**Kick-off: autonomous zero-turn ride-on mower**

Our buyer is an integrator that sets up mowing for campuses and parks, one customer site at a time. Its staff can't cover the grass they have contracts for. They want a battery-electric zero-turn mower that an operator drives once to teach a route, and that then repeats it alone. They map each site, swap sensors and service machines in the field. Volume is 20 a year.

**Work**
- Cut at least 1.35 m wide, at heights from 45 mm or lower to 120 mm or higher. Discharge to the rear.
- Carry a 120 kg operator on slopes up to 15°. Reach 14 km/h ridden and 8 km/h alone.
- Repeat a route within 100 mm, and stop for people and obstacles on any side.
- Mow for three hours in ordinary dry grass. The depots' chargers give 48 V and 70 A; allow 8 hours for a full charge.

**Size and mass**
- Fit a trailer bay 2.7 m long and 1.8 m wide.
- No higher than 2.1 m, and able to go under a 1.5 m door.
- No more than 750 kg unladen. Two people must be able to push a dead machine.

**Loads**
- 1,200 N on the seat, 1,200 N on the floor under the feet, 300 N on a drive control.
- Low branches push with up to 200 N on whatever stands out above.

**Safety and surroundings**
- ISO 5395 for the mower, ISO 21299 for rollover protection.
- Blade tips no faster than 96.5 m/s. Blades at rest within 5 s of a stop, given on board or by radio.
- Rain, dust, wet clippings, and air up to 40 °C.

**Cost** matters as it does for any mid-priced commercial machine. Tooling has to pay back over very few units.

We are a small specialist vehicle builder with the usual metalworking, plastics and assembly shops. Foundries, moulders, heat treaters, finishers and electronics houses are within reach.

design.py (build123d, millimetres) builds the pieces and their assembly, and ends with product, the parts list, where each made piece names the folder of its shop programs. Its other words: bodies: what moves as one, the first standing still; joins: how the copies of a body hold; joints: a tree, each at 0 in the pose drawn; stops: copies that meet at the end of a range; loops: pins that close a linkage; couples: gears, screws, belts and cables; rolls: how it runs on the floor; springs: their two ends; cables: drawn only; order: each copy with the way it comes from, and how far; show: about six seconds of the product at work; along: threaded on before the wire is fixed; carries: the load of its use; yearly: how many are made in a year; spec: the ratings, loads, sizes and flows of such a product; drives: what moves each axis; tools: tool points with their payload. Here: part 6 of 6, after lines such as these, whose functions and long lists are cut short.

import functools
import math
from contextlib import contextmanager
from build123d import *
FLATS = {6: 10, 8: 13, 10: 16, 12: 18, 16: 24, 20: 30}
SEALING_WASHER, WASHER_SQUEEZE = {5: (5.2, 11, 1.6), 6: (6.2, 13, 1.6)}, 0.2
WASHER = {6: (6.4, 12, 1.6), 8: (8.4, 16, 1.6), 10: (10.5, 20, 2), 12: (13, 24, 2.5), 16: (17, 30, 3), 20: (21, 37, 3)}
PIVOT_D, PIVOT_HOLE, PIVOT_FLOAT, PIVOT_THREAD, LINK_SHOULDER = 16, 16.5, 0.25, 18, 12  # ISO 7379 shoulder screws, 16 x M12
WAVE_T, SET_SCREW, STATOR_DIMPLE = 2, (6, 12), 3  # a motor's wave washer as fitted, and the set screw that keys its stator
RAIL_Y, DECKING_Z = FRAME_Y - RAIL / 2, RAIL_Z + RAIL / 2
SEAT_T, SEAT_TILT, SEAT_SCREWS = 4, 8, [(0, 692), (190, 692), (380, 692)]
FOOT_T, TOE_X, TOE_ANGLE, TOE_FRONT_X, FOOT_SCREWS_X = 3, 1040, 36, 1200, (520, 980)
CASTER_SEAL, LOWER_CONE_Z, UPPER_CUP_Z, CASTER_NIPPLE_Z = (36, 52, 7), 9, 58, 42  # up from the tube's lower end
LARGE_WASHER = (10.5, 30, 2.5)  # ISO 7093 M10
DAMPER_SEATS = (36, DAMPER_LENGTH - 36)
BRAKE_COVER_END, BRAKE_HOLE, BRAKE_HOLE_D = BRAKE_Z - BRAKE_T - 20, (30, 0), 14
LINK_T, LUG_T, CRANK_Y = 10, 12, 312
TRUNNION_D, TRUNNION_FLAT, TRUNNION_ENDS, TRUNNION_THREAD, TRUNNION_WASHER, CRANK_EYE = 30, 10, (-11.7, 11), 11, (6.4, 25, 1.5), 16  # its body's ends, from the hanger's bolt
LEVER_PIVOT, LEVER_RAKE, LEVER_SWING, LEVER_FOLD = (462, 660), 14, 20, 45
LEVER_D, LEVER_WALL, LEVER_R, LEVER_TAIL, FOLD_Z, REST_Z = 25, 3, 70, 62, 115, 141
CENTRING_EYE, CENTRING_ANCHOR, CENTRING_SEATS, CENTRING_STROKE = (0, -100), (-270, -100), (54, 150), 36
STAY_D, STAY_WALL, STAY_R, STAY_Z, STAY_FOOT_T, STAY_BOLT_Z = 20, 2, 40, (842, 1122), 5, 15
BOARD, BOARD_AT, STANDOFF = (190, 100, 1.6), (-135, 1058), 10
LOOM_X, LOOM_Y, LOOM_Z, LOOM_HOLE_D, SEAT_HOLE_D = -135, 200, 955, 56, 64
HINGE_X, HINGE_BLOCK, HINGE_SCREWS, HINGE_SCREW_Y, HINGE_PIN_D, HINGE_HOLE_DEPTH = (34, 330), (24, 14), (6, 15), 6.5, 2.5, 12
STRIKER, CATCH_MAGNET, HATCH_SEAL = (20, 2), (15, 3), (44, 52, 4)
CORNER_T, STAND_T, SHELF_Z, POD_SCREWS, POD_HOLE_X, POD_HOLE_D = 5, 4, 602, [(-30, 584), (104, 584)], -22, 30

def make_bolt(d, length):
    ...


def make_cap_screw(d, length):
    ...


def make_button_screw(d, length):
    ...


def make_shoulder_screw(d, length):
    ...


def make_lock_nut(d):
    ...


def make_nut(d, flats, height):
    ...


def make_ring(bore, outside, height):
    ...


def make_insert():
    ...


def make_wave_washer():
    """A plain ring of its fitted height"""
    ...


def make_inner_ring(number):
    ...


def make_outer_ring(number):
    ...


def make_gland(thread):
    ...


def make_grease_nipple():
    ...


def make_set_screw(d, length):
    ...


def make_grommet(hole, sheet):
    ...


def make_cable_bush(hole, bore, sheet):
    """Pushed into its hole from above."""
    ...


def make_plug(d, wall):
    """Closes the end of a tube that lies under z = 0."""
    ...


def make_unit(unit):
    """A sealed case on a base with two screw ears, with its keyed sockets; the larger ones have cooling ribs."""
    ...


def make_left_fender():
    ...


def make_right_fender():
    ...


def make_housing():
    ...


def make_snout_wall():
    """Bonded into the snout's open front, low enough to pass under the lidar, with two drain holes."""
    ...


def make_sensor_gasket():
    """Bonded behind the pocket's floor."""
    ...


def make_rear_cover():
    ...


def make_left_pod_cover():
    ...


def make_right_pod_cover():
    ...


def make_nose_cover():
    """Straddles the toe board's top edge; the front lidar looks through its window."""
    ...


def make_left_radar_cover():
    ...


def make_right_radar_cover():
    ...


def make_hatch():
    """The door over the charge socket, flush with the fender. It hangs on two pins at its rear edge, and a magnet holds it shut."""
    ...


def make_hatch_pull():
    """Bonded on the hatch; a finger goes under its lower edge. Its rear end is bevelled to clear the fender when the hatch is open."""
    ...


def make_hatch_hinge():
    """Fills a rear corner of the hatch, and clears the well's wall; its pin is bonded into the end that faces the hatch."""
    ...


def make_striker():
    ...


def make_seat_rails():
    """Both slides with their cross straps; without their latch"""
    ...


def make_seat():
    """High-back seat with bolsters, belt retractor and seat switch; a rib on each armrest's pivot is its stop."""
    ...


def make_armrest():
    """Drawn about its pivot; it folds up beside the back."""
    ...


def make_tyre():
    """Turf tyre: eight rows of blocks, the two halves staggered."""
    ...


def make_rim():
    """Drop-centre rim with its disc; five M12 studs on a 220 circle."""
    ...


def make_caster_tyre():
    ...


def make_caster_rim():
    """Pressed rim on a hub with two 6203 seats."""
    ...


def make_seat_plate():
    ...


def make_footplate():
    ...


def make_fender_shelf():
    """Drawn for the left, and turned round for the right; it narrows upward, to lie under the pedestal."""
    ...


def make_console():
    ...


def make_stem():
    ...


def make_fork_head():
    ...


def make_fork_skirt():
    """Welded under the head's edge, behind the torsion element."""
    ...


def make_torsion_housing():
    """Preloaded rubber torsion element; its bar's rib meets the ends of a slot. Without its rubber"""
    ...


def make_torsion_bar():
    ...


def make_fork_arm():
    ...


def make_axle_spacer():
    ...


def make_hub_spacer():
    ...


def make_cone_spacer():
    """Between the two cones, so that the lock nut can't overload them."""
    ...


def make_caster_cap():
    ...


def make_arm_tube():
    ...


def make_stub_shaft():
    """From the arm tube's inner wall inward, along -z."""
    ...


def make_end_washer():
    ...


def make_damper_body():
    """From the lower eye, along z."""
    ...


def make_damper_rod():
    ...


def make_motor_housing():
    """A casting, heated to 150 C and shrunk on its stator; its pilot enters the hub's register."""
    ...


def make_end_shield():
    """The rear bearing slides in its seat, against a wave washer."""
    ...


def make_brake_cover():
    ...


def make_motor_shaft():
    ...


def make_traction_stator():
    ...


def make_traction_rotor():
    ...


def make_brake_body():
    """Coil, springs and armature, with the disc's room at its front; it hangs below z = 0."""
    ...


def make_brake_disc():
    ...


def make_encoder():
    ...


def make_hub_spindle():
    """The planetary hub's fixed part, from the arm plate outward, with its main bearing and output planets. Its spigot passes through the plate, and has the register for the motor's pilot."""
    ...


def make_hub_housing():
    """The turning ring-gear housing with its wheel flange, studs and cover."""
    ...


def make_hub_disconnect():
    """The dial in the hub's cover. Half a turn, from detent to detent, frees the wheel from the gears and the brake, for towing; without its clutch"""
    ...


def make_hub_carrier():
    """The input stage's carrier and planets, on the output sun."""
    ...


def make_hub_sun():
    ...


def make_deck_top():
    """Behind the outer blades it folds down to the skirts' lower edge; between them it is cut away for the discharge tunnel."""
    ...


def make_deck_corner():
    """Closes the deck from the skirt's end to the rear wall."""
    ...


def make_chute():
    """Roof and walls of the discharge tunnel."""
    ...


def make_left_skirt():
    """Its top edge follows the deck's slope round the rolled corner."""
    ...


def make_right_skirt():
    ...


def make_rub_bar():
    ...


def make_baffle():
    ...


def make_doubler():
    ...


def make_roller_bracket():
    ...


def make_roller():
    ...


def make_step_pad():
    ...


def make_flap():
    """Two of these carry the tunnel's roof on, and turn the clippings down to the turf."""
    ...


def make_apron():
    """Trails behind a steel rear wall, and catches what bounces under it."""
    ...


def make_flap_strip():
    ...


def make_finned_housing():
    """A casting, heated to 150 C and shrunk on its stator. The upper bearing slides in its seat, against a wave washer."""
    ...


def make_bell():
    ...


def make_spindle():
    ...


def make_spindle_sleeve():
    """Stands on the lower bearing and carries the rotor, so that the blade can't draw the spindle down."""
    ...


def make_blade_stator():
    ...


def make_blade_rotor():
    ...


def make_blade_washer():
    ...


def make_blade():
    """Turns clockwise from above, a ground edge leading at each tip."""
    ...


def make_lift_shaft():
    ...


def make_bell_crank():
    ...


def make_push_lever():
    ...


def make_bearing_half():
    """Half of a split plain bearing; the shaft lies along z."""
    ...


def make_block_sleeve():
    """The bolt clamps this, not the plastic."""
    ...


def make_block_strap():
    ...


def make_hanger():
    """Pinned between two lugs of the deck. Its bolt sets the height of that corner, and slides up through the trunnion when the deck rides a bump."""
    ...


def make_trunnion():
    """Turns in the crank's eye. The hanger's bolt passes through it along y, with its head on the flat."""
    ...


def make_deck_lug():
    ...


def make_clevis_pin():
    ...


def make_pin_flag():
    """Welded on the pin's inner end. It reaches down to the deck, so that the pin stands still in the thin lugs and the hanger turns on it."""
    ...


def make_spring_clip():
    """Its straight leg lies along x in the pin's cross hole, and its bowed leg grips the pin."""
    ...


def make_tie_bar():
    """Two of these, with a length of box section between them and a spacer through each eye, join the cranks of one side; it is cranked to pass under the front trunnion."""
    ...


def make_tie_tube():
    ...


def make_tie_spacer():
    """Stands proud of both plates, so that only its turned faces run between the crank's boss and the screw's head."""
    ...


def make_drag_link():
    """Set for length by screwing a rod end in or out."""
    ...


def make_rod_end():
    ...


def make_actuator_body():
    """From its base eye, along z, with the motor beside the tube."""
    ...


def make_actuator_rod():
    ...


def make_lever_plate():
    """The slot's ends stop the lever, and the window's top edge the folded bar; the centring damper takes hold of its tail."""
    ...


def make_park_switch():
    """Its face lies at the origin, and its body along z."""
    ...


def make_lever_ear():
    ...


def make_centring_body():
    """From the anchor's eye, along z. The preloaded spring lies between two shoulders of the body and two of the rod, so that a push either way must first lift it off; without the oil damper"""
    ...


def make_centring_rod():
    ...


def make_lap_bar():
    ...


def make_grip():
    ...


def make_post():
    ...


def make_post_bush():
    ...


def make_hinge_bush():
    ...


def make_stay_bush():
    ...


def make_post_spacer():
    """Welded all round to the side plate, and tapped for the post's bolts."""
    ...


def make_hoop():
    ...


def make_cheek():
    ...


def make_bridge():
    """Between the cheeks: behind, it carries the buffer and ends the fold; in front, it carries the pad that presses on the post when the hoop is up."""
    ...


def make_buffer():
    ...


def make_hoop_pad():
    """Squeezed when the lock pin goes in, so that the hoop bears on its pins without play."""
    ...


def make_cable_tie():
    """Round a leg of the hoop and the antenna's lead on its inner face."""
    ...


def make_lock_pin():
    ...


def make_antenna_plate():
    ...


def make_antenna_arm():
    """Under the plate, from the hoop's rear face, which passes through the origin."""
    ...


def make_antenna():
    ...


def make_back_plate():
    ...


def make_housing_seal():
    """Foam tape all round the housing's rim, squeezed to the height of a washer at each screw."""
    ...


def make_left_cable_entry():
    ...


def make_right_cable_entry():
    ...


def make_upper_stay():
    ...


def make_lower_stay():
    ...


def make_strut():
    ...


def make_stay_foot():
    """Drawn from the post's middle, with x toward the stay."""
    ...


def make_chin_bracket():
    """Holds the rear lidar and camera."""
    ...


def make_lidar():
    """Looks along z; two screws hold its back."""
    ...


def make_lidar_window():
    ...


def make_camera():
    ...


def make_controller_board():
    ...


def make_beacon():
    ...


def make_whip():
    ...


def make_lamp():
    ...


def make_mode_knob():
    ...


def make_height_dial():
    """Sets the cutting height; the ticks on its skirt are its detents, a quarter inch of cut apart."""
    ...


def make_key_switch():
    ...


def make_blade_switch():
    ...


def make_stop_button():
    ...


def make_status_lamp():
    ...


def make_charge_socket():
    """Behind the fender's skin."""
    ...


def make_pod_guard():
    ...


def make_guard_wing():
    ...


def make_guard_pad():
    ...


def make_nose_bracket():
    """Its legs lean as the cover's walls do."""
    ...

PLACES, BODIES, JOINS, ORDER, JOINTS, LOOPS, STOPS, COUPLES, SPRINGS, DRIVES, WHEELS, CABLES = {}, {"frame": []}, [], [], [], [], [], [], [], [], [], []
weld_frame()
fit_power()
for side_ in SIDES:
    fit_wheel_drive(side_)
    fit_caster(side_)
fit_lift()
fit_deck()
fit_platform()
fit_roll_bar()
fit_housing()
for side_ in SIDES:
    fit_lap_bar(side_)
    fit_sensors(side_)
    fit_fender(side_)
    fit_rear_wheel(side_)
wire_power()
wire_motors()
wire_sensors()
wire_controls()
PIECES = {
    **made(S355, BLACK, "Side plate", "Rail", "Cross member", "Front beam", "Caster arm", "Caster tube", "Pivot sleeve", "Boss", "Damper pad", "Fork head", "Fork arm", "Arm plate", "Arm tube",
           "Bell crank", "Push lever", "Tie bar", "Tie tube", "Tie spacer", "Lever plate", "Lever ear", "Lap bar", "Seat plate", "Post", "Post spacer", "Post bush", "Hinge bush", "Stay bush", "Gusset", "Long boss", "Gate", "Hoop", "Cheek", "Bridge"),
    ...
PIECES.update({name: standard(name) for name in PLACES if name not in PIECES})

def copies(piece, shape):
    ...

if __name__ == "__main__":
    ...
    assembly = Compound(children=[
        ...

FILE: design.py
        *copies("Arm tube", make_arm_tube()),  # Arm tube
        *copies("Stub shaft", make_stub_shaft()),  # Stub shaft
        *copies("Hub spindle", make_hub_spindle()),  # Hub spindle
        *copies("Hub housing", make_hub_housing()),  # Hub housing
        *copies("Hub carrier", make_hub_carrier()),  # Hub carrier
        *copies("Hub sun", make_hub_sun()),  # Hub sun
        *copies("Hub disconnect", make_hub_disconnect()),  # Hub disconnect
        *copies("Motor housing", make_motor_housing()),  # Motor housing
        *copies("Traction stator", make_traction_stator()),  # Traction stator
        *copies("Set screw M6x12", make_set_screw(*SET_SCREW)),  # Set screw M6x12
        *copies("Motor shaft", make_motor_shaft()),  # Motor shaft
        *copies("Traction rotor", make_traction_rotor()),  # Traction rotor
        *copies("Bearing 6205 outer", make_outer_ring("6205")),  # Bearing 6205 outer
        *copies("Bearing 6205 inner", make_inner_ring("6205")),  # Bearing 6205 inner
        *copies("Bearing 6204 outer", make_outer_ring("6204")),  # Bearing 6204 outer
        *copies("Bearing 6204 inner", make_inner_ring("6204")),  # Bearing 6204 inner
        *copies("Encoder magnet", make_ring(0, 8, 1)),  # Encoder magnet
        *copies("Wave washer", make_wave_washer()),  # Wave washer
        *copies("End shield", make_end_shield()),  # End shield
        *copies("Brake body", make_brake_body()),  # Brake body
        *copies("Brake disc", make_brake_disc()),  # Brake disc
        *copies("Cap screw M5x40", make_cap_screw(5, 40)),  # Cap screw M5x40
        *copies("Encoder", make_encoder()),  # Encoder
        *copies("Cap screw M3x8", make_cap_screw(3, 8)),  # Cap screw M3x8
        *copies("Brake cover", make_brake_cover()),  # Brake cover
        *copies("Brake bush", make_cable_bush(BRAKE_HOLE_D, 7, 3)),  # Brake bush
        *copies("Cap screw M5x30", make_cap_screw(5, 30)),  # Cap screw M5x30
        *copies("Cable gland M20", make_gland(20)),  # Cable gland M20
        *copies("Cable gland M25", make_gland(25)),  # Cable gland M25
        *copies("Cap screw M10x40", make_cap_screw(10, 40)),  # Cap screw M10x40
        *copies("End washer", make_end_washer()),  # End washer
        *copies("Bolt M12x25", make_bolt(12, 25)),  # Bolt M12x25
        *copies("Damper body", make_damper_body()),  # Damper body
        *copies("Damper rod", make_damper_rod()),  # Damper rod
        *copies("Damper spring", make_ring(38, 56, DAMPER_SEATS[1] - DAMPER_SEATS[0])),  # Damper spring
        *copies("Shoulder screw 16x20", make_shoulder_screw(16, 20)),  # Shoulder screw 16x20
        *copies("Bearing 30205 outer", make_outer_ring("30205")),  # Bearing 30205 outer
        *copies("Bearing 30205 inner", make_inner_ring("30205")),  # Bearing 30205 inner
        *copies("Cone spacer", make_cone_spacer()),  # Cone spacer
        *copies("Caster seal", make_ring(CASTER_SEAL[0], CASTER_SEAL[1] + 0.3, CASTER_SEAL[2])),  # Caster seal
        *copies("Grease nipple", make_grease_nipple()),  # Grease nipple
        *copies("Fork head", make_fork_head()),  # Fork head
        *copies("Stem", make_stem()),  # Stem
        *copies("Fork skirt", make_fork_skirt()),  # Fork skirt
        *copies("Torsion housing", make_torsion_housing()),  # Torsion housing
        *copies("Torsion bar", make_torsion_bar()),  # Torsion bar
        *copies("Bolt M10x20", make_bolt(10, 20)),  # Bolt M10x20
        *copies("Fork arm", make_fork_arm()),  # Fork arm
        *copies("Large washer", make_ring(*LARGE_WASHER)),  # Large washer
        *copies("Caster tyre", make_caster_tyre()),  # Caster tyre
        *copies("Caster rim", make_caster_rim()),  # Caster rim
        *copies("Hub spacer", make_hub_spacer()),  # Hub spacer
        *copies("Bearing 6203 outer", make_outer_ring("6203")),  # Bearing 6203 outer
        *copies("Bearing 6203 inner", make_inner_ring("6203")),  # Bearing 6203 inner
        *copies("Axle spacer", make_axle_spacer()),  # Axle spacer
        *copies("Bolt M12x220", make_bolt(12, 220)),  # Bolt M12x220
        *copies("Lock nut M12", make_lock_nut(12)),  # Lock nut M12
        *copies("Washer M20", make_ring(*WASHER[20])),  # Washer M20
        *copies("Lock nut M20", make_lock_nut(20)),  # Lock nut M20
        *copies("Caster cap", make_caster_cap()),  # Caster cap
        *copies("Bearing half", make_bearing_half()),  # Bearing half
        *copies("Lift shaft", make_lift_shaft()),  # Lift shaft
        *copies("Bell crank", make_bell_crank()),  # Bell crank
        *copies("Block sleeve", make_block_sleeve()),  # Block sleeve
        *copies("Block strap", make_block_strap()),  # Block strap
        *copies("Bolt M8x65", make_bolt(8, 65)),  # Bolt M8x65
        *copies("Push lever", make_push_lever()),  # Push lever
        *copies("Actuator body", make_actuator_body()),  # Actuator body
        *copies("Actuator rod", make_actuator_rod()),  # Actuator rod
        *copies("Deck top", make_deck_top()),  # Deck top
        *copies("Left skirt", make_left_skirt()),  # Left skirt
        *copies("Right skirt", make_right_skirt()),  # Right skirt
        *copies("Baffle", make_baffle()),  # Baffle
        *copies("Chute", make_chute()),  # Chute
        *copies("Doubler", make_doubler()),  # Doubler
        *copies("Rub bar", make_rub_bar()),  # Rub bar
        *copies("Deck corner", make_deck_corner()),  # Deck corner
        *copies("Roller bracket", make_roller_bracket()),  # Roller bracket
        *copies("Bell", make_bell()),  # Bell
        *copies("Shaft seal", make_ring(30, 42.3, 7)),  # Shaft seal
        *copies("Spindle", make_spindle()),  # Spindle
        *copies("Spindle sleeve", make_spindle_sleeve()),  # Spindle sleeve
        *copies("Blade rotor", make_blade_rotor()),  # Blade rotor
        *copies("Finned housing", make_finned_housing()),  # Finned housing
        *copies("Blade stator", make_blade_stator()),  # Blade stator
        *copies("Hall ring", make_ring(72, 98, 2)),  # Hall ring
        *copies("Cap screw M5x20", make_cap_screw(5, 20)),  # Cap screw M5x20
        *copies("Blade", make_blade()),  # Blade
        *copies("Blade washer", make_blade_washer()),  # Blade washer
        *copies("Bolt M12x30", make_bolt(12, 30)),  # Bolt M12x30
        *copies("Roller", make_roller()),  # Roller
        *copies("Shoulder screw 16x50", make_shoulder_screw(16, 50)),  # Shoulder screw 16x50
        *copies("Thin nut M12", make_nut(12, FLATS[12], 6)),  # Thin nut M12
        *copies("Step pad", make_step_pad()),  # Step pad
        *copies("Washer M8", make_ring(*WASHER[8])),  # Washer M8
        *copies("Bolt M8x25", make_bolt(8, 25)),  # Bolt M8x25
        *copies("Flap", make_flap()),  # Flap
        *copies("Apron", make_apron()),  # Apron
        *copies("Flap strip", make_flap_strip()),  # Flap strip
        *copies("Bolt M6x20", make_bolt(6, 20)),  # Bolt M6x20
        *copies("Lock nut M6", make_lock_nut(6)),  # Lock nut M6
        *copies("Hanger", make_hanger()),  # Hanger
        *copies("Trunnion", make_trunnion()),  # Trunnion
        *copies("Trunnion washer", make_ring(*TRUNNION_WASHER)),  # Trunnion washer
        *copies("Button screw M6x10", make_button_screw(6, 10)),  # Button screw M6x10
        *copies("Deck lug", make_deck_lug()),  # Deck lug
        *copies("Bolt M12x100", make_bolt(12, 100)),  # Bolt M12x100
        *copies("Clevis pin", make_clevis_pin()),  # Clevis pin
        *copies("Pin flag", make_pin_flag()),  # Pin flag
        *copies("Spring clip", make_spring_clip()),  # Spring clip
        *copies("Shim washer", make_ring(17, 24, LINK_SHOULDER - LINK_T)),  # Shim washer
        *copies("Shoulder screw 16x12", make_shoulder_screw(16, 12)),  # Shoulder screw 16x12
        *copies("Tie bar", make_tie_bar()),  # Tie bar
        *copies("Tie tube", make_tie_tube()),  # Tie tube
        *copies("Tie spacer", make_tie_spacer()),  # Tie spacer
        *copies("Shoulder screw 16x30", make_shoulder_screw(16, 30)),  # Shoulder screw 16x30
        *copies("Drag link", make_drag_link()),  # Drag link
        *copies("Rod end", make_rod_end()),  # Rod end
        *copies("Shoulder screw 16x16", make_shoulder_screw(16, 16)),  # Shoulder screw 16x16
        *copies("Footplate", make_footplate()),  # Footplate
        *copies("Nose bracket", make_nose_bracket()),  # Nose bracket
        *copies("Lidar", make_lidar()),  # Lidar
        *copies("Lidar window", make_lidar_window()),  # Lidar window
        *copies("Button screw M4x10", make_button_screw(4, 10)),  # Button screw M4x10
        *copies("Nose cover", make_nose_cover()),  # Nose cover
        *copies("Sealing washer M5", make_ring(*SEALING_WASHER[5])),  # Sealing washer M5
        *copies("Button screw M5x12", make_button_screw(5, 12)),  # Button screw M5x12
        *copies("Sealing washer M6", make_ring(*SEALING_WASHER[6])),  # Sealing washer M6
        *copies("Button screw M6x16", make_button_screw(6, 16)),  # Button screw M6x16
        *copies("Seat plate", make_seat_plate()),  # Seat plate
        *copies("Seat", make_seat()),  # Seat
        *copies("Seat rails", make_seat_rails()),  # Seat rails
        *copies("Armrest", make_armrest()),  # Armrest
        *copies("Seat grommet", make_grommet(SEAT_HOLE_D, SEAT_T)),  # Seat grommet
        *copies("Fender shelf", make_fender_shelf()),  # Fender shelf
        *copies("Post spacer", make_post_spacer()),  # Post spacer
        *copies("Post", make_post()),  # Post
        *copies("Post bush", make_post_bush()),  # Post bush
        *copies("Hinge bush", make_hinge_bush()),  # Hinge bush
        *copies("Washer M16", make_ring(*WASHER[16])),  # Washer M16
        *copies("Stay bush", make_stay_bush()),  # Stay bush
        *copies("Bolt M16x80", make_bolt(16, 80)),  # Bolt M16x80
        *copies("Hoop", make_hoop()),  # Hoop
        *copies("Cheek", make_cheek()),  # Cheek
        *copies("Bridge", make_bridge()),  # Bridge
        *copies("Antenna plate", make_antenna_plate()),  # Antenna plate
        *copies("Antenna arm", make_antenna_arm()),  # Antenna arm
        *copies("Buffer", make_buffer()),  # Buffer
        *copies("Hoop pad", make_hoop_pad()),  # Hoop pad
        *copies("Cable tie", make_cable_tie()),  # Cable tie
        *copies("GNSS antenna", make_antenna()),  # GNSS antenna
        *copies("Hinge bolt", make_bolt(12, 80)),  # Hinge bolt
        *copies("Lock pin", make_lock_pin()),  # Lock pin
        *copies("Back plate", make_back_plate()),  # Back plate
        *copies("Lower stay", make_lower_stay()),  # Lower stay
        *copies("Upper stay", make_upper_stay()),  # Upper stay
        *copies("Strut", make_strut()),  # Strut
        *copies("Stay foot", make_stay_foot()),  # Stay foot
        *copies("Tube plug", make_plug(STAY_D, STAY_WALL)),  # Tube plug
        *copies("Standoff", make_ring(3, 4.2, STANDOFF)),  # Standoff
        *copies("Controller board", make_controller_board()),  # Controller board
        *copies("Computer", make_unit("Computer")),  # Computer
        *copies("GNSS receiver", make_unit("GNSS receiver")),  # GNSS receiver
        *copies("Button screw M4x8", make_button_screw(4, 8)),  # Button screw M4x8
        *copies("Modem", make_unit("Modem")),  # Modem
        *copies("Network switch", make_unit("Network switch")),  # Network switch
        *copies("Inertial sensor", make_unit("Inertial sensor")),  # Inertial sensor
        *copies("Safety relay", make_unit("Safety relay")),  # Safety relay
        *copies("Stop receiver", make_unit("Stop receiver")),  # Stop receiver
        *copies("Left cable entry", make_left_cable_entry()),  # Left cable entry
        *copies("Right cable entry", make_right_cable_entry()),  # Right cable entry
        *copies("Housing seal", make_housing_seal()),  # Housing seal
        *copies("Beacon", make_beacon()),  # Beacon
        *copies("Whip antenna", make_whip()),  # Whip antenna
        *copies("Amber lamp", make_lamp()),  # Amber lamp
        *copies("Bolt M8x70", make_bolt(8, 70)),  # Bolt M8x70
        *copies("Rear cover", make_rear_cover()),  # Rear cover
        *copies("Washer M6", make_ring(*WASHER[6])),  # Washer M6
        *copies("Chin bracket", make_chin_bracket()),  # Chin bracket
        *copies("Camera", make_camera()),  # Camera
        *copies("Housing", make_housing()),  # Housing

        *copies("Sensor gasket", make_sensor_gasket()),  # Sensor gasket
        *copies("Snout wall", make_snout_wall()),  # Snout wall
        *copies("Lever sensor", make_unit("Lever sensor")),  # Lever sensor
        *copies("Park switch", make_park_switch()),  # Park switch
        *copies("Switch nut", make_nut(12, 17, 4)),  # Switch nut
        *copies("Lever plate", make_lever_plate()),  # Lever plate
        *copies("Lever ear", make_lever_ear()),  # Lever ear
        *copies("Lever magnet", make_ring(0, 6, 2)),  # Lever magnet
        *copies("Bolt M10x10", make_bolt(10, 10)),  # Bolt M10x10
        *copies("Lap bar", make_lap_bar()),  # Lap bar
        *copies("Grip", make_grip()),  # Grip
        *copies("Bar plug", make_plug(LEVER_D, LEVER_WALL)),  # Bar plug
        *copies("Bolt M8x55", make_bolt(8, 55)),  # Bolt M8x55
        *copies("Centring body", make_centring_body()),  # Centring body
        *copies("Centring rod", make_centring_rod()),  # Centring rod
        *copies("Centring spring", make_ring(10, 16, CENTRING_SEATS[1] - CENTRING_SEATS[0])),  # Centring spring
        *copies("Pod bush", make_cable_bush(POD_HOLE_D, 24, STAND_T)),  # Pod bush
        *copies("Radar", make_unit("Radar")),  # Radar
        *copies("Front lamp", make_lamp()),  # Front lamp
        *copies("Left pod cover", make_left_pod_cover()),  # Left pod cover
        *copies("Pod guard", make_pod_guard()),  # Pod guard
        *copies("Guard wing", make_guard_wing()),  # Guard wing
        *copies("Guard pad", make_guard_pad()),  # Guard pad
        *copies("Left radar cover", make_left_radar_cover()),  # Left radar cover
        *copies("Left fender", make_left_fender()),  # Left fender
        *copies("Tyre", make_tyre()),  # Tyre
        *copies("Rim", make_rim()),  # Rim
        *copies("Right pod cover", make_right_pod_cover()),  # Right pod cover
        *copies("Right radar cover", make_right_radar_cover()),  # Right radar cover
        *copies("Right fender", make_right_fender()),  # Right fender
        *copies("Console", make_console()),  # Console
        *copies("Mode knob", make_mode_knob()),  # Mode knob
        *copies("Ring nut M22", make_nut(22, 28, 5)),  # Ring nut M22
        *copies("Key switch", make_key_switch()),  # Key switch
        *copies("Blade switch", make_blade_switch()),  # Blade switch
        *copies("Stop button", make_stop_button()),  # Stop button
        *copies("Status lamp", make_status_lamp()),  # Status lamp
        *copies("Charge socket", make_charge_socket()),  # Charge socket
        *copies("Hatch", make_hatch()),  # Hatch
        *copies("Hatch pull", make_hatch_pull()),  # Hatch pull
        *copies("Striker", make_striker()),  # Striker
        *copies("Hatch magnet", make_ring(0, *CATCH_MAGNET)),  # Hatch magnet
        *copies("Hatch seal", make_ring(*HATCH_SEAL)),  # Hatch seal
        *copies("Hatch hinge", make_hatch_hinge()),  # Hatch hinge
        *copies("Hinge pin", make_ring(0, HINGE_PIN_D, 20)),  # Hinge pin
        *copies("Insert M3", make_insert()),  # Insert M3
        *copies("Button screw M3x8", make_button_screw(3, 8)),  # Button screw M3x8
        *copies("Height dial", make_height_dial()),  # Height dial
        *copies("Button screw M5x16", make_button_screw(5, 16)),  # Button screw M5x16
    ])

product = {
    "name": "Autonomous zero-turn ride-on mower",
    "yearly": 20,
    "pieces": PIECES,
    "bodies": BODIES,
    "joins": JOINS,
    "joints": JOINTS,
    "loops": LOOPS,
    "stops": STOPS,
    "couples": COUPLES,
    "springs": SPRINGS,
    "drives": DRIVES,
    "tools": [{"on": "Seat-1", "at": [280, 0, 846], "payload_kg": 120}],
    "rolls": {"along": [1, 0, 0], "wheels": WHEELS},
    "carries": [{"on": ["Seat-1"], "newtons": 1200}],
    # 48 V, 400 Ah: four battery modules, each on 2 x 25 mm2 (100 A), into the contactor box, through its service plug with the 400 A fuse; the charge socket on 2 x 16 mm2 (70 A).
    #   Ahead of the contactor, fused: the converter, on 2 x 4 mm2 (7 A). The key's first pole wakes it by a lead of its own; 30 s after the key is turned off it sleeps, and all 12 V is dead.
    #   Behind the contactor and its precharge, each fused: five inverters on 2 x 16 mm2 (80 A, 150 A peak) and the lift actuator on 2 x 1.5 mm2 (4 A).
    #   Inverters 2 and 4 drive the traction motors on 3 x 10 mm2, 150 C (100 A, 195 A peak); a second cable each carries the encoder (5 V), winding temperature and brake (24 V, 1.2 A).
    #   Inverters 1, 3 and 5 drive the blade motors on 3 x 6 mm2, 150 C (55 A, 120 A peak); these cables include the Hall ring's cores (5 V).
    # 12 V, 25 A: four fused outputs of the converter, each on its own lead, feed the controller board (3 A), the computer (5 A), the Ethernet switch (4 A) and the inverters' fan (2 A).
    #   The computer feeds the four radars (CAN), the inertial sensor and one satellite receiver; the switch feeds the four lidars (0.7 A each), the camera, the modem and the other receiver.
    #   The board feeds the safety relay and through it the stop receiver, and drives the contactor's coil, the beacon, the four marker lamps and the status lamp.
    #   It reads the seat (two channels), mode, blade and both park switches, which close to 12 V: a lead that breaks or chafes to the frame reads as off. A bar in park holds its wheel on the brake.
    #   Its CAN goes to the computer and the inverters, and through the contactor box to the modules and the actuator, which follows the height dial.
    # 3.3 V, 0.1 A, made on the board: both lever sensors (two channels each) and the height dial. Their inputs are pulled down, so that an open lead reads as a fault.
    # Stop, category 1, with no processor in its way: the button's two contacts and the stop receiver's two lie in series in the safety relay's two channels.
    #   At once the relay opens RUN, which also passes the key's second pole: all five inverters brake on the live pack, the blades from 3200 rpm in 1.3 s at their rated 9 Nm, and the wheel brakes fall in.
    #   3 s later it opens both torque enables and the contactor's coil, which cuts all six drives. The key's start position resets it.
    "cables": CABLES,
    "order": ORDER,
    "show": [
        {"move": {"deck lift": 40, "left lap bar": LEVER_FOLD, "right lap bar": LEVER_FOLD}, "seconds": 1.2},
        {"move": {"roll": 1200, "left blade": 2160, "centre blade": 2160, "right blade": 2160}, "seconds": 2.2, "steady": True},
        {"move": {"deck lift": 0, "left lap bar": 0, "right lap bar": 0}, "seconds": 1},
        {"move": {"left lever": LEVER_SWING, "right lever": -LEVER_SWING, "left swivel": -70, "right swivel": -110}, "seconds": 1},
        {"move": {"left lever": 0, "right lever": 0, "left swivel": 0, "right swivel": 0}, "seconds": 0.8},
    ],
    "spec": {"size": [2134, 1549, 1854], "grams": 625000, "volts": 48,
             "loads": [{"joint": "left lever", "newtons": 300}, {"on": "Footplate-1", "newtons": 1200, "way": [0, 0, -1], "at": [750, 0, DECKING_Z + FOOT_T]}]},
}
